Subject: new suction pool cleaner for our web shop

Hello,

We sell pool equipment online and want our own automatic suction cleaner. It goes on the end of the pool hose, lives off the water that the pool's pump draws, and crawls round cleaning floor and walls by itself. Our buyers have private pools with sand, leaves and twigs in them, and pumps that pass about 10 m³/h and can pull up to 0.3 bar. We plan on 30,000 a year and can pay the factory about 80 euros each.

It should sweep a lane at least 280 mm wide at 7 m/min or more, and find its own way out of corners. Out of the water it may weigh 4 kg at most. People will haul it out by its handle, full of water, so the handle must take 100 N straight up. It sits in chlorinated water and strong sun all season.

Returns cost us more than anything else. Most are jams, so the owner must be able to open the cleaner and clear it by hand, without tools. Parts that wear must be replaceable at home with a screwdriver. The rest is shipping damage. The head has a space of 460 x 250 x 260 mm in the carton, hose packed beside it, and must survive a 0.8 m drop in that carton.

It has to fit the twist lock that the factory already makes for our 38 mm hoses: a spigot 40.7 mm across with a 35.4 mm bore, two opposite 5 mm pins and a 25 degree turn.

The factory is an injection moulder. Its largest press takes parts up to about 430 mm long. Assembly is by hand, by people who change between products, so nothing should need measuring or shimming on the line.

Regards,
Product manager, pool range

The designer's answer:

**What the water has to do**

1. **Loads.** The only power is 10 m³/h of water at up to 0.3 bar. It must drive the cleaner, sweep and carry dirt away. The other main load is 100 N on the handle, three times the weight of a 3.4 kg head.

2. **A turbine with feathering vanes.** A wheel with fixed paddles needs a return passage as wide as its paddles, 62 mm here, and the water would take that short way. So four fan-shaped vanes swing on their stems. Behind the hub they stand across the flow. In front, a fence turns them edge-on and they return through a slot 10 to 14 mm wide. Each stem carries two vanes at right angles, so turning one edge-on opens its partner. A vane sweeps 54 cm³ per radian, so 0.1 bar gives 0.1 bar × 54 cm³ = 0.54 N m.

3. **A relief flap for strong pumps.** A ring in the connector lifts at about 0.2 bar (19 N of spring on some 1,000 mm²) and lets water in above the turbine. One coil spring sets it, and nobody adjusts anything.

**Sweeping and crawling from one shaft**

4. **Two upright scrubbers beside the mouth.** One cross roller would need a drive at its end, where the tracks are. The scrubbers stand 80 mm either side of the middle, and their brushes reach 76 mm, so they sweep 2 × (80 + 76) = 312 mm. The 8 mm between them passes under the 31 mm wide mouth duct. Bevel gears of 16 teeth drive them at turbine speed, in opposite directions.

5. **Tracks, not driven wheels.** Four driven wheels need four drives. A toothed track lets one pulley a side drive both wheels. The pulley's ten ribs move the track 10 × 8.54 = 85 mm a turn, so 94 rpm gives 8.0 m/min. At 0.5 N m the tracks could pull 0.5 / 0.0136 = 37 N. Their grip is a few newtons, so they slip before the turbine stalls, and I leave out a slip clutch.

6. **No tensioner.** The TPU track is moulded as a ring 2.5% short, which gives about 15 N. Its teeth run between the wheels' flanges with 0.5 mm of play a side.

**Getting out of corners without electronics**

7. **A leaning pulley shaft reverses each track.** Two mitre gears face each other on a cross shaft. A rocker leans the pulley's gear into one or the other, 4 mm each way. In the middle the teeth are 4 × sin 45° = 2.8 mm apart from full mesh, more than their 2.5 mm working depth, so that is neutral. A sliding dog clutch would need a snap spring and hard dogs.

8. **Cams set the programme.** Six gear meshes slow the cross shaft by (35/18) × (35/13)⁵ = 275, so the cams turn once in 2.9 minutes. Each track runs 73 to 75 s forward. The left one starts its reversal 7° later than the right one, or 3.4 s, and the cleaner turns in that time. Two facing cams push the rocker both ways, so it needs no return spring.

9. **Rocker bearings close to the pulley.** With the whole 0.5 N m on one track, its strands pull the pulley with about 40 N, 49 mm from the inner bearing. With the bearings 27 mm apart the outer one carries 40 × 49 / 27 = 73 N.

**Sinking, but only just**

10. **Foam floats high under the lid.** The weight left under water must be less than the suction can hold on a wall. I estimate 1.4 N left against 4 N of suction, which asks for a friction coefficient of 0.35. Sitting high, the floats also right the cleaner. A 10 mm hole in the roof of each bearing tower lets the air out.

**Opening it, and lifting it**

11. **The lid takes the top of the turbine chamber with it.** A separate hatch would leave a second cover to undo. Press one button and the lid swings 90° on a rear hinge, with the vanes in reach. Jams in the tracks lie behind the guards, where a cross-head screw would ask for a tool, so each guard has a thumb screw. It stands 55.7 mm from both axles, and its 5 mm grip leaves the fingers 55.7 − 36 − 2.5 = 17 mm beside each wheel. It turns in a stainless insert, because a thread in the plastic would wear with each opening.

12. **The handle's pull runs through the hinge.** The grip is 25 mm ahead of the hinge and 141 mm behind the latch hook, so the hinge takes 85 N and the latch 15 N. Two screws join the housings 18 mm from the hinge. There the flange sees 85 × 18 / 180 mm³ = 8.5 MPa. The grip reaches far behind the handle's screws, so the handle is glass-filled PBT, not the ASA of the other covers.

13. **The connector ships loose.** Fitted, it stands 301 mm above the floor, over the 260 mm allowed, and would be a lever on the neck in a drop. Without it the swivel tube ends at 231 mm.

**What 80 euros decides**

14. **Flooded gears and one bearing.** Sealed, greased gearboxes would need shaft seals that sand soon wears. All gears run in pool water instead, moulded in acetal, with backlash for grit. All 26 bearings are size 6801 with acetal races and glass balls. One hexagon shaft serves both scrubbers and both pulleys. Wheels, hub halves, skirts and guards each need one tool for both sides.

**Making**

- Chassis: one moulding in PBT-GF30, 384 mm over its stub axles, inside the press limit. The wheels then align without setting. A slide on each side forms plate and axles.
- Housings and gearbox cases: PBT-GF30, which takes up little water and holds gear centres. The middle housing is plain acetal, because the vanes slide on it.
- Covers, wings, guards and lid: light-stabilised ASA, with draft. The slots in the front and rear covers' screw tabs open the way the mould does.
- Scrubbers and tracks: TPU. Brushes and vane rims: TPE, the rims moulded onto the vanes.
- Shafts: stainless 316, sawn from drawn bar. Spindles are cold headed.
- Bought: bearings, hose, hinge pins, washers, 68 stainless screws, and two thumb screws with their inserts.

**Assembly**

1. Press the guards' two inserts hot into the chassis, down to their shoulders. Fit the scrubber shafts and rear cover, then the lower housing. A socket and a fork locate it on two bosses.
2. Build both gearboxes on the bench. Turn the cams until a 2.5 mm pin drops through the front case into the front cam.
3. Close the hub round the vanes, add shafts, gears and bearings, and lay the line in its saddles.
4. Slide each gearbox onto its shaft, screw down the middle housing, and pull the pins.
5. Hinge on the upper chamber. Add wings, pulleys, wheels, tracks, guards, front cover and floats.
6. Screw on the lid with its handle; add the swivel.
7. From below, fit skirts, scrubbers, wear pads, brushes and mouth adapter.
8. Assemble the connector and hose for packing. The owner twists them on. There are no cables.

**Service.** One thumb screw frees a guard, and the track stretches off. Brushes and wear pads unsnap; one screw under the pad frees a scrubber. One screw under the hub cap frees a wheel and its bearings. The scrubbers' four bearings sit in the chassis; how an owner changes them is still to be worked out. For worn vanes and gears the spares are the turbine with its shafts and the pair of gearboxes, both ready built, and the scrubbers' two bevel gears, loose. The gearboxes come with their setting pins in, and the owner pulls these once the middle housing is screwed down.

**Check against the brief**

| Target | Verdict |
|---|---|
| Lane 280 mm | Met: 312 mm |
| 7 m/min | To be tested: 8.0 m/min if the turbine reaches 94 rpm |
| Floor, walls, corners | To be tested |
| 4 kg | Met: 3.4 kg |
| 460 x 250 x 260 mm | Met: 412 x 216 x 231 mm, connector off |
| Handle 100 N | To be tested |
| 10 m³/h, up to 0.3 bar | To be tested: relief opens at 0.2 bar |
| Sand, leaves and twigs | To be tested: the way between the vanes is 12 mm |
| Chlorine and sun for a season | To be tested |
| Opens without tools | Met for the turbine's upper half, with one button, and for the guards, with a thumb screw each; not shown for its lower half, under the screwed middle housing, or for the scrubbers, where a trial with twigs must show that fingers can clear them; missed for the gearboxes, which need a screwdriver. Before release the product manager must decide whether a jammed gearbox may wait for a screwdriver |
| Wear parts by screwdriver | Met for tracks, wheels with their bearings, scrubbers, brushes and pads; still to be worked out for the scrubbers' four bearings; missed for vanes and gears, which mean taking the body apart. The turbine with its shafts and the pair of gearboxes are ready-built spares, and the scrubbers' two bevel gears loose ones; before release a trial must show that an owner can swap them all with a screwdriver alone |
| Hose lock | Met: 40.7 and 35.4 mm, 5 mm pins, 25° |
| 0.8 m drop | To be tested |
| No measuring on the line | Met: setting pins, spigots and shoulders |
| Press limit 430 mm | Met: chassis 384 mm |
| 80 euros | Not costed; served by decision 14. The factory must price parts and assembly at 30,000 a year before release |

If a jammed gearbox may not wait, all that is fastened on the way to it must come off by hand: the hub caps and wheels, which hide the wings' screws, then the wings, the floats, the middle housing, and the gearbox's own feet and cases. Fasteners for this are still to be worked out, and the model has none.

**Weak spots still open**

- At 94 rpm the vanes carry only 2 of the 10 m³/h; the rest slips past. If a test then shows less than 7 m/min, the gaps round the vanes must be made smaller.
- The reversal is slow, so teeth run part-engaged for some seconds and will wear there. If an endurance run shows that they don't last, the mitre gears need a harder-wearing plastic; the cams' ramps already rise at about 45° and can hardly be steeper.
- Only about two track teeth sit in the pulley at once, so a jammed track may skip when the turbine peaks at 1 N m. If that harms its teeth, the ring must be moulded shorter.
- The handle pulls 65 mm behind the neck, which puts about 107 N on each rear neck screw. The lid's wall there is what I would test first; should it crack, it must be thickened or ribbed round the neck.

design.py (build123d, millimetres) builds the pieces and their assembly, and ends with product, the parts list, where each made piece names the folder of its shop programs. Its other words: bodies: what moves as one, the first standing still; joins: how the copies of a body hold; joints: a tree, each at 0 in the pose drawn; stops: copies that meet at the end of a range; couples: gears, screws, belts and cables; followers: pushed along until they touch; rolls: how it runs on the floor; springs: their two ends; order: each copy with the way it comes from, and how far; show: about six seconds of the product at work; along: threaded on before the wire is fixed; yearly: how many are made in a year; spec: the ratings, loads, sizes and flows of such a product; drives: what moves each axis. Part 1 of 3:

FILE: design.py
"""Tracked suction pool cleaner: a paddle turbine drives two scrubbers and, through two reversing gearboxes, two tracks."""

import functools
import math

from build123d import *


CUT = Mode.SUBTRACT
WALL, DRAFT = 3.5, 1
BOSS_D, PILOT_D, CLEAR_D = 7.2, 2.8, 3.9  # for 3.5 mm thread-forming screws
GATE_D, DIMPLE_D, DIMPLE = 1.6, 4.2, 0.5  # a gate on a running face, and the width and depth of its recess
SIDES = (1, -1)  # right, left

# Running gear
AXLE_Y, AXLE_Z, AXLE_END = 55.5, 41, 192
WHEEL_R, WHEEL_X, WHEEL_W, SPOKES = 36, 171.5, 31, 7
RIM_R, GROOVE_R, FLANGE_W, SPOKE_DEPTH, SPOKE_RIB = 29.3, 31.9, 3.2, 24, 0.6
CAP_R, CAP_SEAT, CAP_BARB = 14.5, AXLE_END - WHEEL_X - 0.3, 2.2
TRACK_W, TRACK_BASE, TREAD_H, TREADS = 30.5, 2.8, 2.2, 40
TRACK_TEETH, TOOTH_H, PITCH_LINE = 57, 3.4, TRACK_BASE / 2  # the pitch line keeps its length as the track bends
TRACK_STRETCH = 0.6  # as fitted it is drawn so far into the pulley and the wheels' ends, but true under the axles
TRACK_STRAIN = 0.025  # it is moulded as a round ring so much shorter, in TPU of 70 Shore A: about 15 N of tension
TOOTH_W = (12.3, 11.3)  # half widths at root and tip; the wheels' flanges guide them with 0.5 mm of play
PULLEY_R, PULLEY_RIBS, PULLEY_FACE = 12.5, 10, 202
GUARD_X, GUARD_SEAT, GUARD_SCREW = 202.9, 168, (0, 46)
INSERT = (4, 6, 7)  # M4, pressed hot into the guard's seat: bore, outside and length
GUARD_EDGE = [(0, 99, 900), (48, 101), (55, 103), (66, 95), (74, 87), (69.5, 74.5), (57, 75.5, 60), (45, 74.5, 40), (34, 71, 35), (17.5, 59), (12, 62), (0, 62)]
GUARD_FACE = [(0, 97.6, 900), (46, 99.4), (49, 99.2), (61, 91.5), (71.5, 83.5), (68.6, 75.8), (57, 76.7, 60), (44.8, 75.7, 40), (33.5, 72, 35), (17.4, 60.4), (12.3, 63.2), (0, 63.2)]  # inside its bevels
GUARD_RECESS = [(0, 91), (40.5, 92.5), (49, 80.8), (37, 79), (14.5, 64), (0, 64)], [(0, 87), (37, 88), (42, 81.2), (36.5, 79.8), (14.5, 65.4), (0, 65.4)]  # its edge and its floor
GUARD_KEEL = [(12, 62), (10.8, 61.6)]  # the trough's lower corner at the plate and at the tab
GUARD_BROW = [(17, 61.5), (38, 77.5, 40), (52, 81), (39.5, 82.5, 12), (13.5, 65)]

# Drive line
LINE_Y, LINE_Z = -4, 112
HEX, HEX_BORE, HEX_END = 6, 5.95, 2.7
BEARING_D, BEARING_OUT, BEARING_W, INNER_RING = 12, 21, 5, 14.9  # ISO 15, size 6801
SEAT_R, JOURNAL_R, SHOULDER_R = 10.48, 6.02, 7.1
BEVEL_TEETH, BEVEL_MODULE, MITRE_MODULE, BACKLASH = 16, 1.5, 1.25, 0.3
BEVEL_BACK = 1.15  # of the pitch radius, from the cone's apex
BEVEL_SEAT, MITRE_SEAT = 16.3, 13.3  # from the cone's apex to the bearing
TURBINE_ANGLE = 360 / BEVEL_TEETH
HUB_R, HUB_HALF, HUB_SEAT, HUB_SCREW_R, HUB_GATE = 23, 15.5, 36, 16.2, 4.35
VANE_R, VANE_CORE_R, VANE_ANGLE, STEM_D = 54, 44, 35, 5.5
CRANK, CRANK_BAR, CRANK_WEB = 3.6, 4.2, (6.6, 10.4)  # offset, side, and its webs along the stem
CHAMBER_R, CHAMBER_X = 56, 33.3
SLOT = [(4.5, 0), (4.5, 0.5 - CHAMBER_R), (-9.5, 0.5 - CHAMBER_R), (-9.5, -40), (-5.5, -22), (-5.5, 0)]  # it passes a vane that is still 15 degrees off edge-on
RAMP = [(24, 21), (12.4, 4), (5.7, -11), (3.7, -22), (3.4, -33), (3.4, -44)]
SHROUD_WALL, SHROUD_TAB = 2.1, (21, 2)  # the tabs' distance from the shaft, and their thickness
SPIGOT_D, SPIGOT_H = 5.4, 1.2  # round the screws that join two halves
SOCKET_D, SOCKET_DEPTH, SOCKET_SLOT = SPIGOT_D + 0.05, SPIGOT_H + 0.2, 6
SIDE_SHAFT, SIDE_SHAFT_X, OUTPUT_SHAFT, CROSS_SHAFT = 86.5, 28.3, 65, 62
SPACER, LINE_SPACER, CROSS_SPACER = (9, 0.8), 50.4, 27  # tube and wall, then lengths
BEVEL_HUB, END_PLAY = BEARING_W + 1.3, 0.3
SCRUBBER_X, SCRUBBER_R, BLADES, BLADE_TOP = 80, 62, 8, 44
BRUSH_GRIP, BRUSH_KEY, BRUSH_BEAD, BRUSH_REACH = 0.3, 49, (11.5, 0.7), 0.5  # the bead's height and depth, and how far the floor bends the fingers up
BRUSH_FINGER = 0.8  # thickness, in TPE of 60 Shore A: the fingers sweep, and leave the load on the tracks
PAD_BARB = (12, 0.6)  # height and depth
MOUTH, MOUTH_Z, MOUTH_BEAD = (31, 54), 24, (9, 6, 0.6)  # the bead's half length, height on the duct, and depth
HOUSING_NOSE, HOUSING_TAIL, HOUSING_SCREWS = -70, 77, [(43, 72), (43, -49)]  # the rear screws stand beside the lid's hinge, and take the handle's pull
ARM_SCREWS = [(52, 21.5), (52, -21.5), (96.5, 21.5), (96.5, -21.5)]
FORK_LENGTH = 5
SCRUBBER_SEAT = LINE_Z - 11.6 - OUTPUT_SHAFT
OUTPUT_THREAD = 12
OTHER_VANE = Rot(0, 90, 0) * Rot(0, 0, 180)

# Gearbox, in x and z of the right one
CROSS_X, THROW, PIVOT_Z = 122, 4, 67
ROCKER_UP = math.hypot(THROW, LINE_Z - PIVOT_Z)
LEAN = math.degrees(math.asin(THROW / ROCKER_UP))
MODULE, FIRST_TEETH, WHEEL_TEETH, PINION_TEETH = 0.8, 18, 35, 13
LEVEL, GEAR_W, STACK_Y, SPINDLE_D = 3, 2.4, 16.2, 4
SPINDLE_WAY, CAM_WAY = -87, -10


def polar(r, angle, at=(0, 0)):
    return (at[0] + r * math.cos(math.radians(angle)), at[1] + r * math.sin(math.radians(angle)))


SPINDLE = polar(MODULE * (FIRST_TEETH + WHEEL_TEETH) / 2, SPINDLE_WAY, (CROSS_X, LINE_Z))
CAM = polar(MODULE * (PINION_TEETH + WHEEL_TEETH) / 2, CAM_WAY, SPINDLE)
CAM_RIM, NOSE_Y, NOSE_R, NOSE_ANGLE = (10, 12.6), 13, 1.8, 35
CAM_LIFT = 2 * THROW * (CAM[1] - PIVOT_Z) / (LINE_Z - PIVOT_Z)
REVERSE = {1: [(150, 300)], -1: [(157, 304)]}  # degrees of the cams' turn in which each track runs backward; where they differ, the cleaner turns
CAM_RAMP, CAM_FLAT, CAM_PLAY = 30, 1.5, 0.15
CAM_SWING, CAM_LEAD = 6, (3, 5)  # degrees of the rim: a nose's rise as the rocker leans, and room for its radius on the falling and the rising ramp
SETTING_R, SETTING_D = 7, 2.5  # the hole for the pin that times the cams
ROCKER_R, ROCKER_WAIST, ROCKER_LEG, OVERTRAVEL = 12.7, 10.7, 7.5, 0.15
ROCKER_END, REAR_SEAT, CASE_WALL = 167.5, 34.7, 2.2
PIVOT_ROOM, PIVOT_PIN_X, PIVOT_PLAY = (134.5, 157.9), 128.5, 0.15
ROCKER_PLAY = LEAN * OVERTRAVEL / THROW
PULLEY_FLOOR = CROSS_X + 9.7 + OUTPUT_SHAFT
PINION_Y = STACK_Y + 5 * LEVEL - 0.3
CAM_SHAFT, CAM_SHAFT_Y, CAM_SHAFT_CHAMFER, CAM_FLOAT = 60, -23, 0.6, 0.1
CAM_SHAFT_FLAT = STACK_Y + GEAR_W - CAM_SHAFT_Y
SPINDLE_Y, SPINDLE_LENGTH, SPINDLE_HEAD = 42.6, 30, (6.5, 1.5)
ROCKER_ARM = CAM[0] + sum(CAM_RIM) / 2
CASE_ROOM = [(110.1, 126.5, 2), (110.1, 100.2), (106.9, 95.5), (106.5, 73.5, 15), (PIVOT_ROOM[0], 70.8), (PIVOT_ROOM[0], 61, 1.5), (PIVOT_ROOM[1], 61, 1.5), (PIVOT_ROOM[1], 126.5, 3)]
STACK_ROOM = [(110.4, 126, 11), (110.4, 100.1), (107.2, 95.4), (107, 74.2, 15), (157.6, 71.3, 15.4), (157.6, 101, 14), (134.5, 126, 9)]
CASE_NOSE, CASE_FLOOR = SCRUBBER_X + BEVEL_SEAT + BEARING_W + 0.1, STACK_Y + GEAR_W + 0.3
CASE_EARS, EAR_D = [(115, 132), (148, 132), (121, 67)], (7.4, 8.4)
CASE_SPIGOTS = CASE_EARS[::2]
FOOT_X, FOOT_Y, FOOT_Z = 143, (-31, 45), 78.5
TIMING_GATE, CAM_GATE = 9, 6.5  # radii at which no other gear's teeth pass

# Chassis
DECK_Z, RIM_Z, WELL_Y, PLATE_X, PLATE_OUT, FENDER_X = 54, 43, 84, 158.5, 162, 170
TUNNEL, TUNNEL_Z, TUB_Z, DECK_RIBS = (46, 101.5, 26.5), 97, 67, (64, 90)
AIR_HOLE_X, AIR_HOLE_D = 58, 10  # in the roof of each bearing tower, so that it floods and the cleaner sinks
PLATE_EDGE = [(0, 25.5, 100), (22, 23, 20), (76, 23, 14), (90, 42, 30), (92, 64, 40), (88, 83), (72, 89), (70, 78), (0, 78)]
PLATE_NOTCH = [(-22.3, 79), (-22, 58.2), (22, 58.2), (22.3, 68.4), (37.8, 68.4), (38, 79)]  # the gearbox slides in through it
PLATE_INSIDE = [(PLATE_X + 0.1, 15), (PLATE_X - 0.3, DECK_Z), (PLATE_X + 0.1, 95)]  # draft both ways from the deck
SKIRT_Z, SKIRT_TAB, SKIRT_SCREWS = 18, 2.5, [(50, 68), (130, 54)]
TAB_Z, FRONT_SCREWS, REAR_SCREWS = 78, [(64, -68), (108, -58)], [(64, 62), (120, 51)]
WING_SCREWS, WING_X = [(-44, 71), (44, 71)], 162.2

# Covers: rails from the middle outward
FRONT_RAILS = [
    [(0, -103, 106.5), (35, -100.5, 109.5), (70, -92.5, 118.5), (104, -80, 130), (143, -59, 137.5), (183, -33, 141.5)],
    [(0, -110, 99), (35, -108, 100), (70, -102.5, 103), (104, -94, 107), (138, -81.5, 110), (166, -65, 111)],
    [(0, -109, 86), (35, -107, 87), (70, -102, 89), (104, -94, 92), (137, -82, 96), (164, -66, 97)],
    [(0, -102, 64), (35, -100, 64), (70, -94, 66), (104, -86, 68), (137, -74, 70), (164, -59, 72)],
    [(0, -89, 42), (35, -87, 42), (70, -82, 42), (104, -74, 42), (137, -63, 42), (164, -49, 42)]]
FRONT_HEM = [(29, 36), (47, 66), (78, 70), (112, 74), (145, 77), (170, 80), (170, 36)]
REAR_RAILS = [
    [(0, 103, 109), (55, 101, 110), (110, 96, 112), (157.5, 88, 113)],
    [(0, 106, 92), (55, 104, 92), (110, 98.5, 93), (157.5, 90.5, 95)],
    [(0, 104, 66), (55, 102, 66), (110, 97, 68), (157.5, 89, 70)],
    [(0, 94, 44), (55, 92, 44), (110, 87, 44), (157.5, 79, 44)]]
REAR_HEM = [(36, 36), (50, 52), (110, 56), (170, 62), (170, 36)]
NAME_PLATE = [(127, 114, 1), (158, 114, 3), (173, 131, 1), (136, 127.5, 3)]
WING_ARCHES = {85: [(-100, 122), (-76, 133), (-40, 143), (0, 146.5), (41, 143), (68, 134), (88, 123.5), (112, 108)],
               161: [(-100, 119), (-76, 131), (-40, 140.5), (0, 143.5), (41, 140), (68, 131), (88, 120), (112, 103)]}
WING_LEAN, WING_END = 0.009, 195
WING_OUTER = [(183, -28.5), (186, 5), (183, 41), (177, 68), (169, 85)]
WING_REAR = [(130, 93), (91, 96)]
WING_INNER = [(91, 80), (109, 63), (124, 41), (132.5, 0), (126.5, -42), (116, -66)]
WING_WALL = [(-53, 66), (68, 66), (68, 91), (85, 91), (83, 150), (-26, 150), (-44, 131), (-60, 110), (-60.8, 97)]
WING_RIBS = [(-49, 6, 25), (-41, 7, 20), (-32, 11, 11), (-21.5, 10, 6), (-11.5, 7.5, 3), (-1, 7, 0), (9, 7, 0), (19, 9.5, -3), (29, 12, -6), (39, 15, -9), (49, 17.5, -13), (58.5, 19, -16),
             (68, 21, -20), (76, 22.5, -25), (82, 23.5, -26)]  # y, depth, lean
WING_STEPS = [([(-58, 108), (-56, 108), (-50, 104.6), (-37, 104.6), (-37, 102.4), (-55.8, 102.4), (-55.8, 96), (-58, 96)], 8), ([(-53, 100.5), (-42, 100.5), (-42, 98), (-53, 98)], 8),
              ([(76, 101), (80, 105.5), (82, 96.5)], 4.6)]  # outlines and their heights
WING_BOSS = (THROW, 137.5)
ARCH_R, ARCH_Z, VENT_TEETH = 22, 132, 11

# Floats: plans at z, from x to x, with the front and the rear edge at each of the two
FLOAT_PLANS = [(69, 51.5, 99, -60, -60, 54, 54), (85, 51, 99.5, -61, -61, 55, 55), (87, 50.5, 102.8, -84, -73, 86, 66), (114, 49.5, 103.6, -85, -74, 87, 67),
               (133, 50, 103, -72, -58, 78, 54), (148, 50.5, 100, -62, -28, 65, 33), (163, 51, 68, -34, -20, 36, 22)]
FLOAT_SCREW = (66, 143)  # x and z

# Lid and handle: rings from the front round to the back
CROWN_Z, CROWN_R, LID_SCREW_R = 183, 36, 27.8
LID_RINGS = [
    [(*polar(CROWN_R, 20 * k - 90, (0, LINE_Y)), CROWN_Z) for k in range(10)],
    [(0, -62, 173), (18, -60, 173), (34, -53, 174), (45, -41, 177), (51, -24, 180), (52, -4, 181), (48, 16, 181), (39, 33, 180), (22, 42, 177.5), (0, 44, 176.5)],
    [(0, -80, 151), (24, -77, 152), (44, -68, 158), (58, -52, 166), (65, -31, 172), (66, -3, 175), (62, 24, 174), (53, 46, 172), (30, 59, 166.5), (0, 61, 165)],
    [(0, -90, 126), (27, -87, 129.5), (50.5, -77, 141), (68, -59, 153), (76, -35, 161), (77, -2, 167), (72, 29, 165), (63, 57, 162), (36, 73, 154), (0, 75, 152)],
    [(0, -95.5, 114), (33, -93, 117), (64, -84, 125), (87, -67, 137.5), (96, -38, 153.5), (96, 0, 160), (90, 33, 158), (74, 63, 152), (42, 82, 143), (0, 85, 141)],
    [(0, -96.5, 112), (33.5, -94, 115), (66, -85, 123), (96, -68, 136), (110, -42, 150), (112, 0, 156), (104, 37, 153.5), (82, 67, 145), (45, 87, 138), (0, 92, 136)],
    [(0, -97.5, 110), (34, -95, 113), (68, -86, 121.5), (99.5, -70.5, 133), (113.5, -43.5, 142.5), (116, 0, 147), (108, 38.5, 144.5), (85, 70, 137.5), (46, 90, 131), (0, 95, 129)],
    [(0, -98.5, 108), (35, -96, 111), (70, -87, 120), (104, -74, 130.5), (122, -46, 140), (127.5, 0, 144.5), (118.5, 42, 142), (90, 74, 134), (48, 94, 127.5), (0, 100, 125.5)]]
LID_NOTCH, LID_DOME = 129, 3  # the top of the button's notch, and the ring down to which the dome is one smooth face
SCOOP = [(38, [(-84, 162), (-4, 186), (76, 166)]), (46, [(-84, 151), (-4, 174), (76, 155)]), (84, [(-84, 149), (-4, 170), (76, 153)])]
BADGE, BEZEL = [(-17, -71, 5), (17, -71, 5), (24.5, -51, 5), (-24.5, -51, 5)], (0.3, 2.2, 0.9)  # the bezel's inner and outer edge round the badge, and its height
HANDLE_WALL = 3
HANDLE_RINGS = [
    [(0, -91, 128.5), (27.5, -88, 132.5), (51, -78, 144.5), (68.5, -59.5, 157), (76, -35, 162.6), (77, -2, 168.8), (75, 27, 174), (68, 48, 181), (37, 56, 185), (0, 59, 186)],
    [(0, -95.5, 127), (29, -92.5, 130.5), (54, -82, 143.5), (72, -62, 158), (79, -36, 167.5), (79, -2, 177.5), (77, 28, 185.5), (69.5, 49.5, 192), (38, 58, 195.5), (0, 61, 196.5)],
    [(0, -102.5, 110.5), (35, -99.5, 114), (67.5, -90, 124), (88, -67, 146), (93.5, -38, 164), (92.5, 0, 174.5), (90, 34, 184.5), (81, 62, 192.5), (43, 73, 197), (0, 77, 198)],
    [(0, -103, 107.5), (35, -100, 110.5), (68, -91, 120.5), (90, -70.5, 139), (96, -38, 156.5), (95, 0, 163.5), (92, 34, 173), (82.5, 63.5, 182.5), (44, 75, 187), (0, 79, 188)]]
HANDLE_SCREWS = [(86, -20, 151.5), (81, -56, 138)]
LID_BACK, HANDLE_BACK = 99.2, 78.7  # small flats for the gates
GRIP_RIBS, GRIP_PITCH = 15, 6.5
HINGE, HINGE_LUG, LUG_BACK, LID_OPEN = (86, 120), 27.3, 4.4, 90
LATCH, LATCH_PRESS, BUTTON_X, CATCH = (-88, 90), 5, 22, (-83, -79.5, 119)
LATCH_LUG, BUTTON_FACE = BUTTON_X + 1, ((-95, 127.6), (-101.8, 110.5))
SPRING_D, SPRING_WIRE, SPRING_FREE, SPRING_Y = 6.5, 0.7, 14.5, (-76.5, -65.5)

HINGE_PIN, LATCH_PIN, ROCKER_PIN, WASHER = (4, 60), (4, 55), (4, 32), (5.3, 15, 1.2)  # knurled pins and ISO 7093

# Swivel and hose
COLLAR_R, COLLAR_TOP, SILL_Z, NECK_R, NECK_Z = 33.5, 206, 189, 23.6, 190
TUBE_R, SPIGOT_R, BORE_R, LOCK_PIN_D, LOCK_TURN = 20.5, 20.35, 17.7, 5, 25  # the maker's twist lock
REGULATOR_Z, LOWER_PIN_Z, BULGE_Z, BULGE_R, CUFF_Z, UPPER_PIN_Z = 215, 222, 269, 32.5, 282.5, 290
CUFF_TURN, DETENT, LIP_ROOM = -50, 0.9, 1  # under the cuff, so that its lips can give
FLAP_Z, FLAP_R, FLAP_WALL, FLAP_LIFT, FLAP_LEG = 252, (18.2, 27.3), 2.2, 4, (233.5, 44)  # the legs' foot and angle
PORT_Z, SEAT_TUBE_R = 232.8, 19.4
RELIEF_D, RELIEF_WIRE, RELIEF_FREE, RELIEF_Z = 45.2, 2.2, 43, (FLAP_Z + FLAP_WALL, 278.4)
HOSE_R, HOSE_PITCH, HOSE_Z, HOSE_RIBS = 22.7, 5.3, 327, 60  # the first third of a 1 m section
# The bores as (radius, z)
SWIVEL_BORE = [(NECK_R - 2.7, NECK_Z + 1.1), (NECK_R - 2.9, 209), (BORE_R - 0.2, REGULATOR_Z - 1.5), (BORE_R, 230.5)]
REGULATOR_BORE = [(TUBE_R + 0.5, REGULATOR_Z), (TUBE_R, REGULATOR_Z + 1), (TUBE_R, PORT_Z - 2), (TUBE_R, PORT_Z), (23.1, PORT_Z), (26.4, FLAP_Z - 2.5), (26.5, FLAP_Z), (28, FLAP_Z),
                  (BULGE_R - 2.5, BULGE_Z - 3), (BULGE_R - 2.4, BULGE_Z)]
CAP_BORE = [(BULGE_R - 4.3, BULGE_Z - 2.8), (BULGE_R - 4.5, BULGE_Z + 3), (27.5, 275), (24.5, RELIEF_Z[1]), (19, RELIEF_Z[1]), (BORE_R + 0.2, CUFF_Z - 2), (BORE_R, 301)]
RELIEF_PORTS = {-1: [[(-6, 233.2, 1.5), (8, 233.2, 1.5), (-1, 243, 2), (-6, 241, 1.5)], [(-10, 234.5, 1), (-10, 244.5, 1), (-19, 244.5, 1)]],
                1: [[(s * 2, 233.2, 1.5), (s * 13, 233.2, 1.5), (s * 15, 244.5, 1.5), (s * 2, 244.5, 1.5)] for s in SIDES]}  # in x and z
CUFF_BORE = [(TUBE_R + 0.5, CUFF_Z), (TUBE_R, CUFF_Z + 1), (TUBE_R, 301.5), (TUBE_R - 1, 302), (TUBE_R - 1, 304), (TUBE_R, 304.5), (TUBE_R, 317), (HOSE_R + 0.6, 321), (HOSE_R + 1.4, 331)]


def outline(points, plane=Plane.XY):
    """A face from its corners: (u, v), or (u, v, radius)."""
    if sum(a[0] * b[1] - a[1] * b[0] for a, b in zip(points, [*points[1:], points[0]])) < 0:
        points = points[::-1]
    face = Face(Wire.make_polygon([p[:2] for p in points]))
    for p in points:
        if len(p) > 2:
            face = face.fillet_2d(p[2], [face.vertices().sort_by_distance((*p[:2], 0))[0]])
    return plane * face


def profile(points):
    """A half section (radius, z), to revolve about Z."""
    return outline(points, Plane.XZ)


def both_sides(half):
    """An outline from its half, which starts and ends on the middle line."""
    return [*half[1:-1], *([half[-1]] if half[-1][1] != half[-2][1] else []), *[(-p[0], *p[1:]) for p in half[-2:0:-1]], *([half[0]] if half[0][1] != half[1][1] else [])]


def oblong(u0, u1, v0, v1, plane=Plane.XY, r=0):
    return outline([(u, v, r) if r else (u, v) for u, v in ((u0, v0), (u1, v0), (u1, v1), (u0, v1))], plane)


def at_x(x):
    return Plane.YZ.offset(x)


def at_y(y):
    """The plane (x, z) at y; it looks toward -y."""
    return Plane.XZ.offset(-y)


def at_z(z):
    return Plane.XY.offset(z)


def peg(at, way, d, length, draft=0.5):
    """A pin, boss or hole that narrows from its root by the draft."""
    plane = Plane(at, z_dir=way)
    return Solid.make_cone(d / 2, d / 2 - length * math.tan(math.radians(draft)), length, plane) if draft else Solid.make_cylinder(d / 2, length, plane)


def hexagon(flats, z):
    return outline([polar(flats / math.sqrt(3), 60 * k) for k in range(6)], at_z(z))


def arch(points, angle=180):
    """A half section (x, radius) turned about X, from +y over the top; a negative angle goes underneath."""
    return Solid.revolve(outline(points), abs(angle), Axis.X if angle > 0 else Axis((0, 0, 0), (-1, 0, 0)))


def pair(shape):
    """A feature and its twin on the left."""
    return [shape, shape.mirror(Plane.YZ)]


def half_ring(points, side=1):
    """The smooth curve through points that leaves the middle plane, and comes back to it, at right angles."""
    spots = [Vector(side * x, y, z) for x, y, z in points]
    last = Vector(spots[-1].X - spots[-2].X, 0, 0) if abs(spots[-1].X) < 1e-6 else (spots[-1] - spots[-2]) * 1.5 - (spots[-2] - spots[-3]) * 0.5
    return Edge.make_spline(spots, [Vector(spots[1].X, 0, 0), last], parameters=list(range(len(spots))), scale=False)


def closed(faces):
    solid = Solid(Shell(faces)).fix()
    return solid if solid.volume > 0 else Solid(solid.wrapped.Reversed())


def ringed(rings, smooth=0, hollow=False):
    """A solid through rings: a dome between a flat top and bottom, or a hollow loop. The first bands are one smooth face."""
    faces = []
    for side in SIDES:
        curves = [half_ring(ring, side) for ring in rings]
        if smooth:
            faces += Shell.make_loft([Wire([c]) for c in curves[:smooth + 1]]).faces()
        faces += [Face.make_surface_from_curves(a, b) for a, b in zip(curves[smooth:], curves[smooth + 1:] + curves[:hollow])]
    return closed(faces + [Face(Wire([half_ring(ring, s) for s in SIDES])) for ring in (rings[0], rings[-1]) if not hollow])


def normals(rails):
    """For each point of the rails, the step that moves the faces on both sides of it inward by one."""
    grid, out = [[Vector(p) for p in rail] for rail in rails], []
    for j, rail in enumerate(grid):
        out.append([])
        for k, p in enumerate(rail):
            along = Vector(1 if k == 0 else -1, 0, 0) if abs(p.X) < 1e-6 else rail[min(k + 1, len(rail) - 1)] - rail[k - 1]
            ways = [along.cross(grid[i + 1][k] - grid[i][k]).normalized() for i in (j - 1, j) if 0 <= i < len(grid) - 1]
            out[-1].append((ways[0] + ways[-1]) / (1 + ways[0].dot(ways[-1])))
    return out


def inward(rings, depth):
    return [[tuple(Vector(p) + n * depth) for p, n in zip(ring, steps)] for ring, steps in zip(rings, normals(rings))]


def behind(rails, depth):
    """A panel's rails, moved along y until they lie so deep under its face."""
    return [[(x, y - depth * math.copysign(n.dot(n) / n.Y, y), z) for (x, y, z), n in zip(rail, steps)] for rail, steps in zip(rails, normals(rails))]


def panel(outer, inner):
    """A solid between two sets of rails that run from the middle to both ends."""
    faces = []
    for side in SIDES:
        curves = [half_ring(rail, side) for rail in outer + inner[::-1]]
        faces += [Face.make_surface_from_curves(a, b) for a, b in zip(curves, curves[1:] + curves[:1])]
        rungs = [Edge.make_line(a @ 1, b @ 1) for a, b in zip(curves[:len(outer)], curves[::-1])]
        faces += [Face.make_surface_from_curves(a, b) for a, b in zip(rungs, rungs[1:])]
    return closed(faces)


# ---------------------------------------------------------------- covers

def cover_tabs(screws, rails):
    """Slotted tabs that reach from a cover to the chassis' bosses."""
    tabs, way = [], -math.copysign(1, screws[0][1])
    for x, y in screws:
        skin = behind(rails, WALL / 2)
        root = min((half_ring(rail) @ (k / 40) for rail in skin for k in range(41)), key=lambda p: math.hypot(p.X - x, (p.Z - TAB_Z) / 8)).Y - 8 * way
        reach = abs(y - root) + 5
        tab = Solid.make_loft([oblong(x - 7 - g, x + 7 + g, TAB_Z - g, TAB_Z + WALL + g, at_y(root + way * d)).outer_wire() for d, g in ((0, 0.009 * (reach - 8)), (reach, -0.07))])
        slot = Solid.extrude(outline([(x - 2, y - 2 * way, 1.9), (x + 2, y - 2 * way, 1.9), (x + 2.2, y + 6 * way), (x - 2.2, y + 6 * way)], at_z(TAB_Z - 2)), (0, 0, 7))
        tabs += pair(tab.cut(slot).cut(panel(behind(rails, -14), skin)).solids().sort_by(SortBy.VOLUME)[-1])
    return tabs


def make_front_cover():
    """The hood's nose, cut away over the scrubber wells."""
    with BuildPart() as cover:
        add(panel(FRONT_RAILS, behind(FRONT_RAILS, WALL)))
        add(pair(Solid.extrude(outline(FRONT_HEM, at_y(-120)), (0, 100, 0))), mode=CUT)
        add(cover_tabs(FRONT_SCREWS, FRONT_RAILS))
    return cover.part


def make_rear_cover():
    """It closes the back under the lid's hinge. But for its ends it is"""
    with BuildPart() as cover:
        add(panel(REAR_RAILS, behind(REAR_RAILS, WALL)))
        add(pair(Solid.extrude(outline(REAR_HEM, at_y(120)), (0, -100, 0))), mode=CUT)
        add(cover_tabs(REAR_SCREWS, REAR_RAILS))
    return cover.part


def make_name_plate():
    with BuildPart() as plate:
        add(panel(behind(FRONT_RAILS, -1.1), behind(FRONT_RAILS, -0.05)))
        extrude(outline(NAME_PLATE, at_y(-20)), 100, mode=Mode.INTERSECT)
    return plate.part


@functools.cache
def under_wing(depth):
    """All that lies so far under the wing's arched top."""
    sections = []
    for x, points, deep in [*((x, points, depth) for x, points in WING_ARCHES.items()), (WING_END, WING_ARCHES[max(WING_ARCHES)], 0.85 * depth)]:
        curve = Edge.make_spline([Vector(x, y, z) for y, z in points])
        curve = Edge.make_spline([curve @ (k / 12) + Vector(0, (curve % (k / 12)).Z, -(curve % (k / 12)).Y) * deep for k in range(13)], parameters=list(range(13)))
        corners = [curve @ 1, (x, (curve @ 1).Y, 20), (x, (curve @ 0).Y, 20), curve @ 0]
        sections.append(Wire([curve, *Wire.make_polygon(corners, close=False).edges()]))
    return Solid.make_loft(sections, ruled=True)


def wing_plan():
    """The wing from above: the seam with the front cover, the outer edge, the rear edge and the lid's opening."""
    seam = half_ring(behind(FRONT_RAILS, WALL + 0.4)[0])
    seam = [(p.X, p.Y) for p in (seam @ t for t in (0.6, 0.68, 0.76, 0.84, 0.92, 0.99))]
    runs = [seam, [seam[-1], *WING_OUTER[1:]], [WING_OUTER[-1], *WING_REAR], [WING_REAR[-1], WING_INNER[0]], WING_INNER, [WING_INNER[-1], seam[0]]]
    return Face(Wire([Edge.make_spline([Vector(p) for p in run]) if len(run) > 2 else Edge.make_line(*run) for run in runs]))


def wing_rib(y, depth, lean):
    """A gusset under the wing, leaning toward the pulley."""
    top = Edge.make_spline([Vector(p) for p in WING_ARCHES[max(WING_ARCHES)]]).intersect(Axis((y, 0, 0), (0, 1, 0))).vertices()[0].Y
    reach = min(181, 180 - (y - 45) * 0.3, 183 + (y + 24) * 0.75) - 1.5
    top = min(top, 140 + (y + 30) * 1.15)
    plane = Plane((0, y, top), x_dir=(1, 0, 0), z_dir=(0, -math.cos(math.radians(lean)), -math.sin(math.radians(lean))))
    return Solid.make_loft([Wire.make_polygon([plane.from_local_coords(p) for p in ((x, 3, t), (x, 3, -t), (x, -low, -t), (x, -low, t))])
                            for x, low, t in ((WING_X + 1.2, depth + WALL, 1.15), (max(reach, WING_X + 6), WALL + 1, 0.85))])


@functools.cache
def wing():
    """The right wing: an arched top on a ribbed side wall. It meets the front cover at a seam"""
    with BuildPart() as part:
        add(Solid.make_loft([Wire.make_polygon([(x + (66 - z) * WING_LEAN, y, z) for y, z in WING_WALL]) for x in (WING_X, WING_X + WALL + 0.2)]))
        add([peg((WING_X - 2, y, z), (1, 0, 0), 4, 8, 0) for y, z in WING_SCREWS], mode=CUT)
        add([wing_rib(*rib) for rib in WING_RIBS])
        for step, height in WING_STEPS:
            extrude(outline(step, at_x(WING_X + 1)), height - 1, taper=DRAFT)
        add(peg((WING_X + 1, *WING_BOSS), (1, 0, 0), 7, 3.3, DRAFT))
        for lip, x, reach, mode in ((1.3, 1, 3.1, Mode.ADD), (0, -5, 20, CUT)):  # the arch over the pulley, and its lip
            r = ARCH_R + lip
            extrude(outline([(-r - 4, 92), (r + 8, 92), (r + 5, ARCH_Z + lip, r), (-r - 1, ARCH_Z + lip, r)], at_x(WING_X + x)), reach, mode=mode)
        add(under_wing(WALL / 2), mode=Mode.INTERSECT)
        top, edge = under_wing(0).cut(under_wing(WALL)), Edge.make_spline([Vector(p) for p in WING_INNER])
        teeth = [Plane(edge @ t, x_dir=edge % t, z_dir=(0, 0, 1)) * oblong(-0.9, 0.9, -2.6, 2) for t in (0.2 + 0.065 * k for k in range(VENT_TEETH))]
        add(top & Solid.extrude(wing_plan(), (0, 0, 200)))
        add([under_wing(0.8).cut(under_wing(WALL - 0.4)) & Solid.extrude(tooth, (0, 0, 200)) for tooth in teeth])
    return part.part


def make_right_wing():
    return wing()


def make_left_wing():
    with BuildPart() as part:
        add(mirror(wing(), Plane.YZ, mode=Mode.PRIVATE))
    return part.part


# ---------------------------------------------------------------- lid

def scoop(depth):
    """The hollow on each side of the lid's spine."""
    sections = []
    for x, floor in SCOOP:
        a, b, c = (Vector(x - 0.5 * depth, y, z - 1.05 * depth) for y, z in floor)
        sections.append(Wire([Edge.make_three_point_arc(a, b, c), *Wire.make_polygon([c, (c.X, c.Y, 200), (a.X, a.Y, 200), a], close=False).edges()]))
    return pair(Solid.make_loft(sections, ruled=True))


def lid_rings(depth):
    rings = inward(LID_RINGS, depth)
    rings[0] = [(x, y, z - depth) for x, y, z in LID_RINGS[0]]
    return rings


def lid_body(depth, rim):
    """All under the lid's skin at that depth, closed by the rings of rim."""
    return ringed(lid_rings(depth) + rim, LID_DOME).cut(*scoop(depth))


def lid_dome(depth):
    return ringed(lid_rings(depth)[:LID_DOME + 1] + [[(x, y, 95) for x, y, z in LID_RINGS[LID_DOME]]], LID_DOME)


def round_neck(points, angle):
    """Four sectors with that section, about the lid's neck."""
    return [Pos(0, LINE_Y) * Rot(0, 0, 90 * k - angle / 2) * Solid.revolve(profile(points), angle, Axis.Z) for k in range(4)]


def lug_windows():
    """They undercut the hooks that hold the collar"""
    return round_neck([(30.35, CROWN_Z - 6), (32.7, CROWN_Z - 6), (32.45, SILL_Z + 0.2), (30.55, SILL_Z + 0.2)], 20)


def button_notch(top):
    return Solid.extrude_taper(oblong(-BUTTON_X - 0.4, BUTTON_X + 0.4, -110, -80, at_z(top)), (0, 0, 100 - top), -0.5)


def lid_screws():
    return [polar(LID_SCREW_R, 45 + 90 * k, (0, LINE_Y)) for k in range(4)]


def make_lid():
    """A terraced dome with a neck for the swivel; it is screwed to the upper chamber."""
    hem = lid_rings(WALL)[-1]
    edge = [Face.make_surface_from_curves(half_ring(LID_RINGS[-1], s), half_ring(hem, s)) for s in SIDES]
    with BuildPart() as lid:
        outer, inner = lid_body(0, [[(x, y, 95) for x, y, z in LID_RINGS[-1]]]), lid_body(WALL, [[(x, y, 95) for x, y, z in hem]])
        add(closed([f for body in (outer, inner) for f in body.faces() if f.bounding_box().min.Z > 96] + edge))
        inside, outside = (outline(BADGE, at_z(140)).outer_wire().offset_2d(d) for d in BEZEL[:2])
        add((lid_dome(-BEZEL[2]) & Solid.extrude(Face(outside, [inside]), (0, 0, 60))).cut(lid_dome(WALL / 2)))
        add(button_notch(LID_NOTCH), mode=CUT)
        extrude(oblong(-30, 30, 110, 140, at_y(LID_BACK)), -5, mode=CUT)
        for side in SIDES:  # cups for the handle's bosses
            for x, y, z in HANDLE_SCREWS:
                add(peg((side * x, y, z), (0, 0, 1), 12, 30, -DRAFT) & lid_body(WALL / 2, [[(u, v, 95) for u, v, w in hem]]))
                add([peg((side * x, y, z + WALL), (0, 0, 1), 7.6, 30, -DRAFT), peg((side * x, y, z), (0, 0, 1), CLEAR_D, WALL, 0)], mode=CUT)
        add(Pos(0, LINE_Y) * Solid.revolve(profile([(19, CROWN_Z - 1), (24.2, CROWN_Z - 1), (24, NECK_Z), (19, NECK_Z)]), 360, Axis.Z))
        add(peg((0, LINE_Y, CROWN_Z - 4), (0, 0, 1), 40.4, 12), mode=CUT)
        add([peg((x, y, CROWN_Z - 5), (0, 0, 1), 3.2, 6, 0) for x, y in lid_screws()], mode=CUT)
        add(round_neck([(28.2, CROWN_Z - 1), (31.8, CROWN_Z - 1), (31.6, SILL_Z + 6), (30, SILL_Z + 9), (28.6, SILL_Z + 9)], 18))
        add(lug_windows(), mode=CUT)
    return lid.part


def make_badge():
    with BuildPart() as badge:
        add(lid_dome(-1.4))
        extrude(outline(BADGE, at_z(140)), 60, mode=Mode.INTERSECT)
        add(lid_dome(-0.05), mode=CUT)
    return badge.part


def handle_rings(depth):
    """So deep in the wall. Where the trim lies on the lid, its inner edge drops nearly straight down."""
    rings = inward(HANDLE_RINGS, depth)
    rings[0][:4] = [(x + (u - x) * 0.03 * depth, y + (v - y) * 0.03 * depth, z - 1.05 * depth) for (x, y, z), (u, v, w) in zip(*HANDLE_RINGS[:2])][:4]
    return rings


def under_handle(depth):
    """The room under the handle's roof, so deep in its wall."""
    rings = handle_rings(depth)
    return ringed([*rings, *([(x, y, 95) for x, y, z in ring] for ring in (rings[-1], rings[0]))], hollow=True)


def grip_rib(x):
    """A finger ridge across the underside of the grip."""
    near, far = (min(half_ring(ring).positions([0.7 + j / 200 for j in range(61)]), key=lambda p: abs(p.X - abs(x))) for ring in (HANDLE_RINGS[0], HANDLE_RINGS[-1]))
    edge = [(near.Y + 0.6, near.Z + 1), (near.Y + 1.4, near.Z - 1.8), (far.Y - 3, far.Z - 2.5), (far.Y - 1, far.Z + 1), (far.Y - 1, 205), (near.Y + 0.6, 205)]
    return Solid.make_loft([Wire.make_polygon([(x + s * (0.7 + 0.01 * (z - near.Z)), y, z) for y, z in edge]) for s in SIDES])


def make_handle():
    """A channel that lies on the lid as a trim in front, and rises behind the hose as a grip."""
    with BuildPart() as handle:
        add(ringed(HANDLE_RINGS + handle_rings(HANDLE_WALL)[::-1], hollow=True))
        extrude(oblong(-BUTTON_X - 0.4, BUTTON_X + 0.4, -110, -80, at_z(100)), 40, taper=-0.5, mode=CUT)
        extrude(oblong(-30, 30, 180, 200, at_y(HANDLE_BACK)), -5, mode=CUT)
        room = under_handle(HANDLE_WALL / 2)
        feet = [(side * x, y, z + WALL) for side in SIDES for x, y, z in HANDLE_SCREWS]  # screw bosses
        add([peg(foot, (0, 0, 1), 6.8, 35, -0.5) & room for foot in feet])
        add([peg(foot, (0, 0, 1), PILOT_D, 12) for foot in feet], mode=CUT)
        add([grip_rib((k - (GRIP_RIBS - 1) / 2) * GRIP_PITCH) & room for k in range(GRIP_RIBS)])
    return handle.part


def button_plane():
    top, foot = (Vector(0, *p) for p in BUTTON_FACE)
    return Plane((top + foot) / 2, x_dir=(1, 0, 0), z_dir=Vector(1, 0, 0).cross(top - foot))


def make_latch():
    """The button in the trim; pressing it swings its hook off the upper chamber's catch."""
    y, z = LATCH
    front, back, catch = CATCH
    hook = catch + WALL + 0.5
    with BuildPart() as latch:
        arm = [(y - 2, z), (y + 1.6, z), (y + 1, 101.5), (-93.6, 108.4), (-98, 111.2), (-91.6, 127.6), *BUTTON_FACE, (-102.2, 108), (-96.9, 108), (-95.6, 105.6), (y - 2.2, 99.5)]
        middle = outline(arm, Plane.YZ).outer_wire()
        add(pair(Solid.make_loft([middle, Pos(BUTTON_X, 0) * middle.offset_2d(-0.22, Kind.INTERSECTION)])))
        add(Solid.extrude_taper(oblong(-13, 13, -6, 6, button_plane(), 5.5), button_plane().z_dir * -0.9, 70), mode=CUT)  # a dish for the finger
        add(pair(Solid.extrude(outline([(BUTTON_X - 4, 0), (BUTTON_X + 1, 0), (BUTTON_X + 1, -1.3)], button_plane() * at_y(-15)), button_plane().y_dir * 30)), mode=CUT)
        add([peg((0, y, z), (s, 0, 0), 8.4, BUTTON_X + 0.7) for s in SIDES])
        stem = [(y, 97), (SPRING_Y[0], 106), (SPRING_Y[0], hook + 7.5), (SPRING_Y[0] - 0.6, hook + 7.5), (back - 1.8, hook + 1), (back - 1.8, hook), (back + 0.2, hook), (back + 0.2, 107.5), (y - 1, 100)]
        extrude(outline(stem, Plane.YZ), 9, both=True, taper=0.5)
        add(peg((0, SPRING_Y[0] - 0.5, LINE_Z), (0, 1, 0), 4, 3.5, 6))
        add([peg((0, y, z), (s, 0, 0), LATCH_PIN[0] + 0.2, BUTTON_X + 1, -0.5) for s in SIDES], mode=CUT)
    return latch.part


@functools.cache
def float_body():
    """The right float, of closed-cell foam. It sits astride the middle housing's arm, high up, so it also rights the cleaner."""
    x, z = FLOAT_SCREW
    with BuildPart() as part:
        loft([outline([(x0, front0, 6), (x1, front1, 6), (x1, rear1, 6), (x0, rear0, 6)], at_z(h)) for h, x0, x1, front0, front1, rear0, rear1 in FLOAT_PLANS], ruled=True)
        add(Pos(0, LINE_Y) * Solid.extrude(outline(both_sides([(0, 60), (29.6, 60), (28, 119.2, 1.5), (0, 119.2)]), at_x(40)), (70, 0, 0)), mode=CUT)
        add(Pos(0, LINE_Y, LINE_Z) * arch([(40, 0), (40, 17), (110, 17), (110, 0)]), mode=CUT)
        add([peg((x, LINE_Y, z), (0, 0, -1), BOSS_D + 0.4, 20, -DRAFT), peg((x, LINE_Y, z), (0, 0, 1), WASHER[1] + 1.5, 30, -1.5)], mode=CUT)
        add([peg((u, v, w - 5), (0, 0, 1), 17, 30, -5) for u, v, w in HANDLE_SCREWS], mode=CUT)  # room for the lid's cups
    return part.part


def make_right_float():
    return float_body()


def make_left_float():
    with BuildPart() as part:
        add(mirror(float_body(), Plane.YZ, mode=Mode.PRIVATE))
    return part.part


# ---------------------------------------------------------------- swivel and hose

def lock_pins(z):
    return [peg((s * (TUBE_R - 1.5), 0, z), (s, 0, 0), LOCK_PIN_D, 4.6, 2) for s in SIDES]


def lock_slots(mouth, z):
    """The two L slots of a twist lock, open at its mouth; the pin clicks over a detent."""
    r = LOCK_PIN_D / 2 + 0.15
    slot = Solid.extrude_taper(outline([(-12.6, mouth - 1), (-6, mouth - 1), (-6, z - r), (-2.9, z - r + DETENT), (-1.4, z - r), (r, z - r, r - 0.4), (r, z + r, r - 0.4), (-12.6, z + r, 2)], at_x(14)), (16, 0, 0), -0.5)
    return [slot, slot.rotate(Axis.Z, 180)]


def collar_windows():
    return [Solid.extrude_taper(oblong(30.2, 36, -6.4, 6.4, at_z(SILL_Z)), (0, 0, 20), -DRAFT).rotate(Axis.Z, 90 * k) for k in range(4)]


def make_collar():
    """It snaps over the lid's four hooks and keeps the swivel tube down on its washer."""
    with BuildPart() as collar:
        revolve(profile([(31.1, CROWN_Z + 0.1), (COLLAR_R, CROWN_Z + 0.1), (COLLAR_R - 0.4, 201, 1.5), (28, COLLAR_TOP, 2), (NECK_R + 0.45, COLLAR_TOP), (NECK_R + 0.3, NECK_Z + 4),
                         (26.2, NECK_Z + 4), (26.4, COLLAR_TOP - 2.8), (27.6, COLLAR_TOP - 2.8), (30.8, 199.8)]), Axis.Z)
        add(collar_windows(), mode=CUT)
    return collar.part


def make_thrust_washer():
    with BuildPart() as washer:
        revolve(oblong(20, 27.7, 0, 1, Plane.XZ), Axis.Z)
    return washer.part


def make_swivel_tube():
    with BuildPart() as tube:
        revolve(profile([*SWIVEL_BORE[::-1], (26.2, NECK_Z + 1.1), (26.2, NECK_Z + 3.6), (NECK_R, NECK_Z + 3.7), (NECK_R, 210), (SPIGOT_R, REGULATOR_Z - 0.5), (SPIGOT_R, 229.5), (TUBE_R - 0.6, 230.5)]), Axis.Z)
        add(lock_pins(LOWER_PIN_Z))
    return tube.part


def relief_ports(way):
    """The windows in front (-1) or behind (1), through which water reaches the underside of the flap."""
    return [Solid.extrude_taper(outline(port, at_y(way * 10)), (0, way * 24, 0), -0.5) for port in RELIEF_PORTS[way]]


def make_regulator_body():
    """Its windows open into a ring-shaped room round the flow, which the flap shuts from above."""
    with BuildPart() as body:
        revolve(profile([*REGULATOR_BORE, (BULGE_R, BULGE_Z), (BULGE_R, BULGE_Z - 4), (30.4, 252.5), (29, 250.5), (28.6, 248.4), (29, 247.4), (28.1, 246.2), (25.3, 232), (25.6, 230.8), (24.7, 229),
                         (24, 227), (23, REGULATOR_Z)]), Axis.Z)
        bead = Solid.revolve(profile([(23.3, 228), (27.2, 228), (31.8, 250), (27.7, 250)]), 100, Axis.Z).rotate(Axis.Z, -50)
        frame = outline([(4, 230.5), (7, 230.5), (7, 248, 4), (-13, 248, 4), (-13, 230.5), (-10, 230.5), (-10, 245, 1), (4, 245, 1)], at_x(15))
        ribs = [Solid.extrude(face, (18, 0, 0)) & bead for face in (frame, *(oblong(-8.5, 2.5, z, z + 1.4, at_x(15)) for z in (234, 237.5, 241)))]  # the finger grips
        add([rib.rotate(Axis.Z, angle) for rib in ribs for angle in (0, 180)])
        add([*lock_slots(REGULATOR_Z, LOWER_PIN_Z), *relief_ports(-1), *relief_ports(1)], mode=CUT)
        revolve(profile([(BORE_R - 0.1, PORT_Z - 2), (21, PORT_Z - 2), (21, PORT_Z), (SEAT_TUBE_R + 0.2, PORT_Z), (SEAT_TUBE_R, FLAP_Z), (BORE_R + 0.1, FLAP_Z)]), Axis.Z)
        key = Solid.extrude_taper(oblong(SEAT_TUBE_R - 0.5, SEAT_TUBE_R + 2, -0.9, 0.9, at_z(PORT_Z)), (0, 0, FLAP_Z - PORT_Z - 1), 0.5)
        add([key.rotate(Axis.Z, 30 + s * (FLAP_LEG[1] / 2 + 3.5)) for s in SIDES])  # they keep one of the flap's legs between them
    return body.part


def make_relief_flap():
    """A ring on two seats, guided by three legs; the front one is the mark in the window. Suction of 0.2 bar lifts it against its spring."""
    foot, angle = FLAP_LEG
    r = SEAT_TUBE_R + 0.35
    with BuildPart() as flap:
        revolve(oblong(*FLAP_R, FLAP_Z, FLAP_Z + FLAP_WALL, Plane.XZ), Axis.Z)
        leg = Solid.revolve(profile([(r - 0.1, FLAP_Z), (r + 1.6, FLAP_Z), (r + 1.4, foot), (r + 0.5, foot), (r + 0.1, foot + 1)]), angle + 10, Axis.Z).rotate(Axis.Z, -5)
        leg &= Solid.extrude_taper(outline([(0, 0), polar(30, 0), polar(30, angle)], at_z(FLAP_Z)), (0, 0, foot - FLAP_Z), 0.7)
        add([leg.rotate(Axis.Z, 120 * k - 90 - angle / 2) for k in range(3)])
    return flap.part


def flap_stops():
    """Three ribs that centre the spring and end the flap's lift"""
    rib = Solid.make_loft([oblong(RELIEF_D / 2 + g, r, -t, t, at_z(z)).outer_wire() for g, r, t, z in ((1, 27.4, 0.9, RELIEF_Z[0] + FLAP_LIFT), (0.7, 28.6, 1, BULGE_Z - 2.8), (0.4, 28.6, 1.15, RELIEF_Z[1] - 1))], ruled=True)
    return [rib.fuse(Solid.extrude(oblong(RELIEF_D / 2 + 0.4, 26, -1.15, 1.15, at_z(RELIEF_Z[1] - 1)), (0, 0, 1.5))).rotate(Axis.Z, 90 + 120 * k) for k in range(3)]

def make_regulator_cap():
    with BuildPart() as cap:
        revolve(profile([*CAP_BORE, (TUBE_R - 0.6, 301), (SPIGOT_R, 300), (SPIGOT_R, CUFF_Z - LIP_ROOM), (24, CUFF_Z - LIP_ROOM - 0.1), (BULGE_R - 1.2, 277.5, 5), (BULGE_R, BULGE_Z + 4), (BULGE_R, BULGE_Z),
                         (BULGE_R - 2.5, BULGE_Z), (BULGE_R - 2.6, BULGE_Z - 2.8)]), Axis.Z)
        add(lock_pins(UPPER_PIN_Z))
        add(flap_stops())
    return cap.part


def make_hose_cuff():
    with BuildPart() as cuff:
        revolve(profile([*CUFF_BORE, (26.6, 331), (26.6, 321, 8), (23.5, 313), (23.2, CUFF_Z)]), Axis.Z)
        ridge = Solid.revolve(profile([(r, UPPER_PIN_Z + z) for r, z in ((23, 2.9), (24.1, 3.3), (24.1, 4.3), (23, 6))]), 90, Axis.Z)  # it runs on from each pin
        add([ridge, ridge.rotate(Axis.Z, 180)])
        add(lock_slots(CUFF_Z, UPPER_PIN_Z), mode=CUT)
        extrude(outline([(-22, 333), (-15, 327.5, 6), (15, 327.5, 6), (22, 333)], Plane.YZ), 30, both=True, taper=-DRAFT, mode=CUT)
    return cuff.part


def make_hose():
    end, foot = HOSE_Z + HOSE_RIBS * HOSE_PITCH, HOSE_Z - HOSE_PITCH
    ribs = [(HOSE_R - down, foot + (k + at) * HOSE_PITCH) for k in range(HOSE_RIBS + 1) for down, at in ((1.3, 0), (0.35, 0.25), (0, 0.5), (0.35, 0.75))]
    with BuildPart() as hose:  # its inside is drawn smooth
        revolve(profile([(TUBE_R, 304.8), (TUBE_R, foot - 1), *ribs, (HOSE_R - 1.3, end), (TUBE_R - 0.7, end), (TUBE_R - 0.7, 304.8)]), Axis.Z)
    return hose.part


# ---------------------------------------------------------------- chassis and running gear

def well_plan(inset, z, inner=0, end=PLATE_X + 1):
    """The outline of the two scrubber wells, or from x = inner outward of the right one."""
    edges, waist = [], WELL_Y - 12 - inset
    for sx in SIDES[:1 if inner else 2]:
        for sy in SIDES:
            spots = [Vector(sx * x, LINE_Y + sy * y, z) for x, y in ((inner, waist), (26, waist), (SCRUBBER_X + 2, WELL_Y - inset), (end, WELL_Y - 22 - inset))]
            edges += [Edge.make_line(*spots[:2]), Edge.make_three_point_arc(*spots[1:])]
        edges += [Edge.make_line((sx * x, LINE_Y - y, z), (sx * x, LINE_Y + y, z)) for x, y in ((end, WELL_Y - 22 - inset), (inner, waist)) if x]
    return Wire(edges)


@functools.cache
def deck(depth):
    """All under the chassis' deck, so deep in its wall."""
    steps = ((depth, RIM_Z - depth), (depth + 0.1, RIM_Z + 3 - 0.5 * depth), (14 + 0.4 * depth, DECK_Z + WALL - depth))
    return Solid.make_loft([well_plan(inset, z, end=PLATE_X + 1 + depth) for inset, z in steps], ruled=True)


def tunnel(depth):
    x0, x1, y = TUNNEL
    return Solid.extrude_taper(oblong(x0 + depth, x1 - depth, LINE_Y - y + depth, LINE_Y + y - depth, at_z(TUNNEL_Z - depth), 6 - depth), (0, 0, DECK_Z - TUNNEL_Z + depth * 0.5 + 0.5), -DRAFT)


def chassis_bosses():
    """Screw bosses on the right half of the deck: x, y, foot, top"""
    return [*((x, y, RIM_Z + 4, TAB_Z) for x, y in FRONT_SCREWS + REAR_SCREWS), *((FOOT_X, y, RIM_Z + 4, FOOT_Z) for y in FOOT_Y),
            *((x, LINE_Y + y, TUNNEL_Z - 1, LINE_Z - WALL) for x, y in ARM_SCREWS)]


def boss_windows():
    """Openings in the deck under the wing's screw bosses"""
    return [w for y, z in WING_SCREWS for w in pair(Solid.extrude_taper(oblong(PLATE_X - 9.5, PLATE_X + 1.5, y - 4.6, y + 4.6, at_z(z)), (0, 0, RIM_Z - z), -0.5))]


def side_holes():
    """Pilot holes from both sides: axles, guards and wings. The guards' are stepped for their inserts."""
    return [peg((s * x, y, z), (-s, 0, 0), d, x - end, 0.3 if x > FENDER_X else 0.5) for s in SIDES for x, y, z, d, end in (
        (AXLE_END, AXLE_Y, AXLE_Z, 3.4, PLATE_X + 2), (AXLE_END, -AXLE_Y, AXLE_Z, 3.4, PLATE_X + 2), (GUARD_SEAT, s * GUARD_SCREW[0], GUARD_SCREW[1], 3.4, PLATE_X - 1),
        *((PLATE_OUT, y, z, PILOT_D, PLATE_X - 8.5) for y, z in WING_SCREWS))] + [
        peg((s * GUARD_SEAT, s * GUARD_SCREW[0], GUARD_SCREW[1]), (-s, 0, 0), INSERT[1] - 0.04, INSERT[2], 0) for s in SIDES]


def side_plate():
    """The right side plate with its fenders, stub axles and the guard's seat."""
    with BuildPart() as plate:
        extrude(outline(both_sides(PLATE_EDGE), at_x(PLATE_X - 0.5)), PLATE_OUT - PLATE_X + 0.5)
        extrude(outline(PLATE_NOTCH, at_x(PLATE_X - 1)), 2 * WALL, taper=-0.5, mode=CUT)
        for s in SIDES:
            extrude(outline([(s * y, *rest) for y, *rest in ((78, 30), (84, 34), *PLATE_EDGE[3:8], (74, 60))], at_x(PLATE_OUT)), FENDER_X - PLATE_OUT, taper=DRAFT)
            for pocket in ([(74.5, 85), (85.5, 81), (73, 76.5)], [(86.5, 78.5), (89.3, 64), (76.3, 62), (74, 74)], [(89.2, 61.5), (87.5, 44), (79.5, 35), (76.8, 59.5)]):
                extrude(outline([(s * y, z, 0.8) for y, z in pocket], at_x(FENDER_X)), PLATE_OUT - FENDER_X, taper=DRAFT, mode=CUT)
            stub = [(PLATE_OUT, 0), (PLATE_OUT, JOURNAL_R + 0.2), (WHEEL_X, JOURNAL_R), (AXLE_END - 0.5, JOURNAL_R), (AXLE_END, JOURNAL_R - 0.5), (AXLE_END, 0)]  # for two 6801 bearings
            add(Pos(0, s * AXLE_Y, AXLE_Z) * arch(stub, 360))
            for k in range(4):  # their ends are the inner ring's shoulder
                rib = Solid.make_loft([oblong(4, r, -t, t, at_x(x)).outer_wire() for x, r, t in ((PLATE_OUT, 11, 1.1), (WHEEL_X, SHOULDER_R, 0.95))])
                add(Pos(0, s * AXLE_Y, AXLE_Z) * Rot(45 + 90 * k, 0, 0) * rib)
            extrude(oblong(s * 15.4, s * 17.8, 40, 58, at_x(PLATE_OUT)), FENDER_X - PLATE_OUT, taper=DRAFT)
        add(Solid.extrude(outline([(PLATE_X - 2, 15), *PLATE_INSIDE, (PLATE_X - 2, 95)], at_y(-100)), (0, 200, 0)), mode=CUT)
    return plate.part


def make_chassis():
    """A ribbed tub with two scrubber wells, two bearing towers and a side plate at each end."""
    with BuildPart() as chassis:
        add(Solid.make_loft([well_plan(12.6, DECK_Z - 1), well_plan(12.9, TUB_Z)]))
        add(Solid.make_loft([well_plan(12.6 + WALL, DECK_Z - 1, end=PLATE_X + 2), well_plan(12.3 + WALL, TUB_Z, end=PLATE_X + 2)]), mode=CUT)
        add([rib for x in DECK_RIBS for rib in pair(Solid.extrude_taper(oblong(x - 1.2, x + 1.2, LINE_Y - 68.8, LINE_Y + 68.8, at_z(DECK_Z + 1)), (0, 0, TUB_Z - DECK_Z - 2), DRAFT))])
        add(deck(0))
        add(pair(tunnel(0)))
        add([boss for x, y, foot, top in chassis_bosses() for boss in pair(peg((x, y, top), (0, 0, -1), BOSS_D, top - foot, -0.5))])
        add([deck(WALL), *pair(tunnel(WALL)), *boss_windows()], mode=CUT)
        extrude(oblong(-25, 25, LINE_Y - 31, LINE_Y + 31, at_z(DECK_Z - 1), 16), 6, taper=-DRAFT, mode=CUT)
        add(pair(peg((AIR_HOLE_X, LINE_Y, TUNNEL_Z), (0, 0, -1), AIR_HOLE_D, WALL, 0)), mode=CUT)
        add(pair(side_plate()))
        add([peg((s * PLATE_OUT, s * GUARD_SCREW[0], GUARD_SCREW[1]), (s, 0, 0), 11, GUARD_SEAT - PLATE_OUT, DRAFT) for s in SIDES])
        add([peg((s * (PLATE_X + 1), y, z), (-s, 0, 0), 7.4, 9, DRAFT) for s in SIDES for y, z in WING_SCREWS])
        top, low = LINE_Z - BEVEL_SEAT - BEARING_W, DECK_Z + BEARING_W  # the scrubber's sleeve with its two bearing seats
        sleeve = Pos(SCRUBBER_X, LINE_Y) * Solid.revolve(profile([(0, DECK_Z), (12.6, DECK_Z), (13, TUNNEL_Z - 1), (0, TUNNEL_Z - 1)]), 360, Axis.Z)
        bore = [(0, DECK_Z), (SEAT_R + 0.4, DECK_Z), (SEAT_R, DECK_Z + 0.4), (SEAT_R, low), (9, low), (9.3, top), (SEAT_R, top), (SEAT_R, TUNNEL_Z - 1.3), (SEAT_R + 0.5, TUNNEL_Z), (0, TUNNEL_Z)]
        add(pair(sleeve))
        add(pair(Pos(SCRUBBER_X, LINE_Y) * Solid.revolve(profile(bore), 360, Axis.Z)), mode=CUT)
        saddle = Solid.extrude_taper(oblong(SCRUBBER_X + BEVEL_SEAT + 0.3, SCRUBBER_X + BEVEL_SEAT + 3.7, LINE_Y - 19.5, LINE_Y + 19.5, at_z(TUNNEL_Z)), (0, 0, LINE_Z - WALL - TUNNEL_Z), 0.5)
        add(pair(saddle.cut(peg((SCRUBBER_X, LINE_Y, LINE_Z), (1, 0, 0), 2 * SEAT_R, 30, 0))))
        skirt_bosses = [(x, LINE_Y + s * y, RIM_Z) for x, y in SKIRT_SCREWS for s in SIDES]
        add([boss for at in skirt_bosses for boss in pair(peg(at, (0, 0, 1), 7, 13, -0.5) & deck(WALL / 2))])
        pilots = [peg((x, y, top), (0, 0, -1), PILOT_D, min(top - foot - 1, top - DECK_Z - 2)) for x, y, foot, top in chassis_bosses()]
        pilots += [peg(at, (0, 0, 1), PILOT_D, 8 if at[0] < SCRUBBER_X else DECK_Z - RIM_Z) for at in skirt_bosses]
        add([*(hole for pilot in pilots for hole in pair(pilot)), *side_holes()], mode=CUT)
    return chassis.part
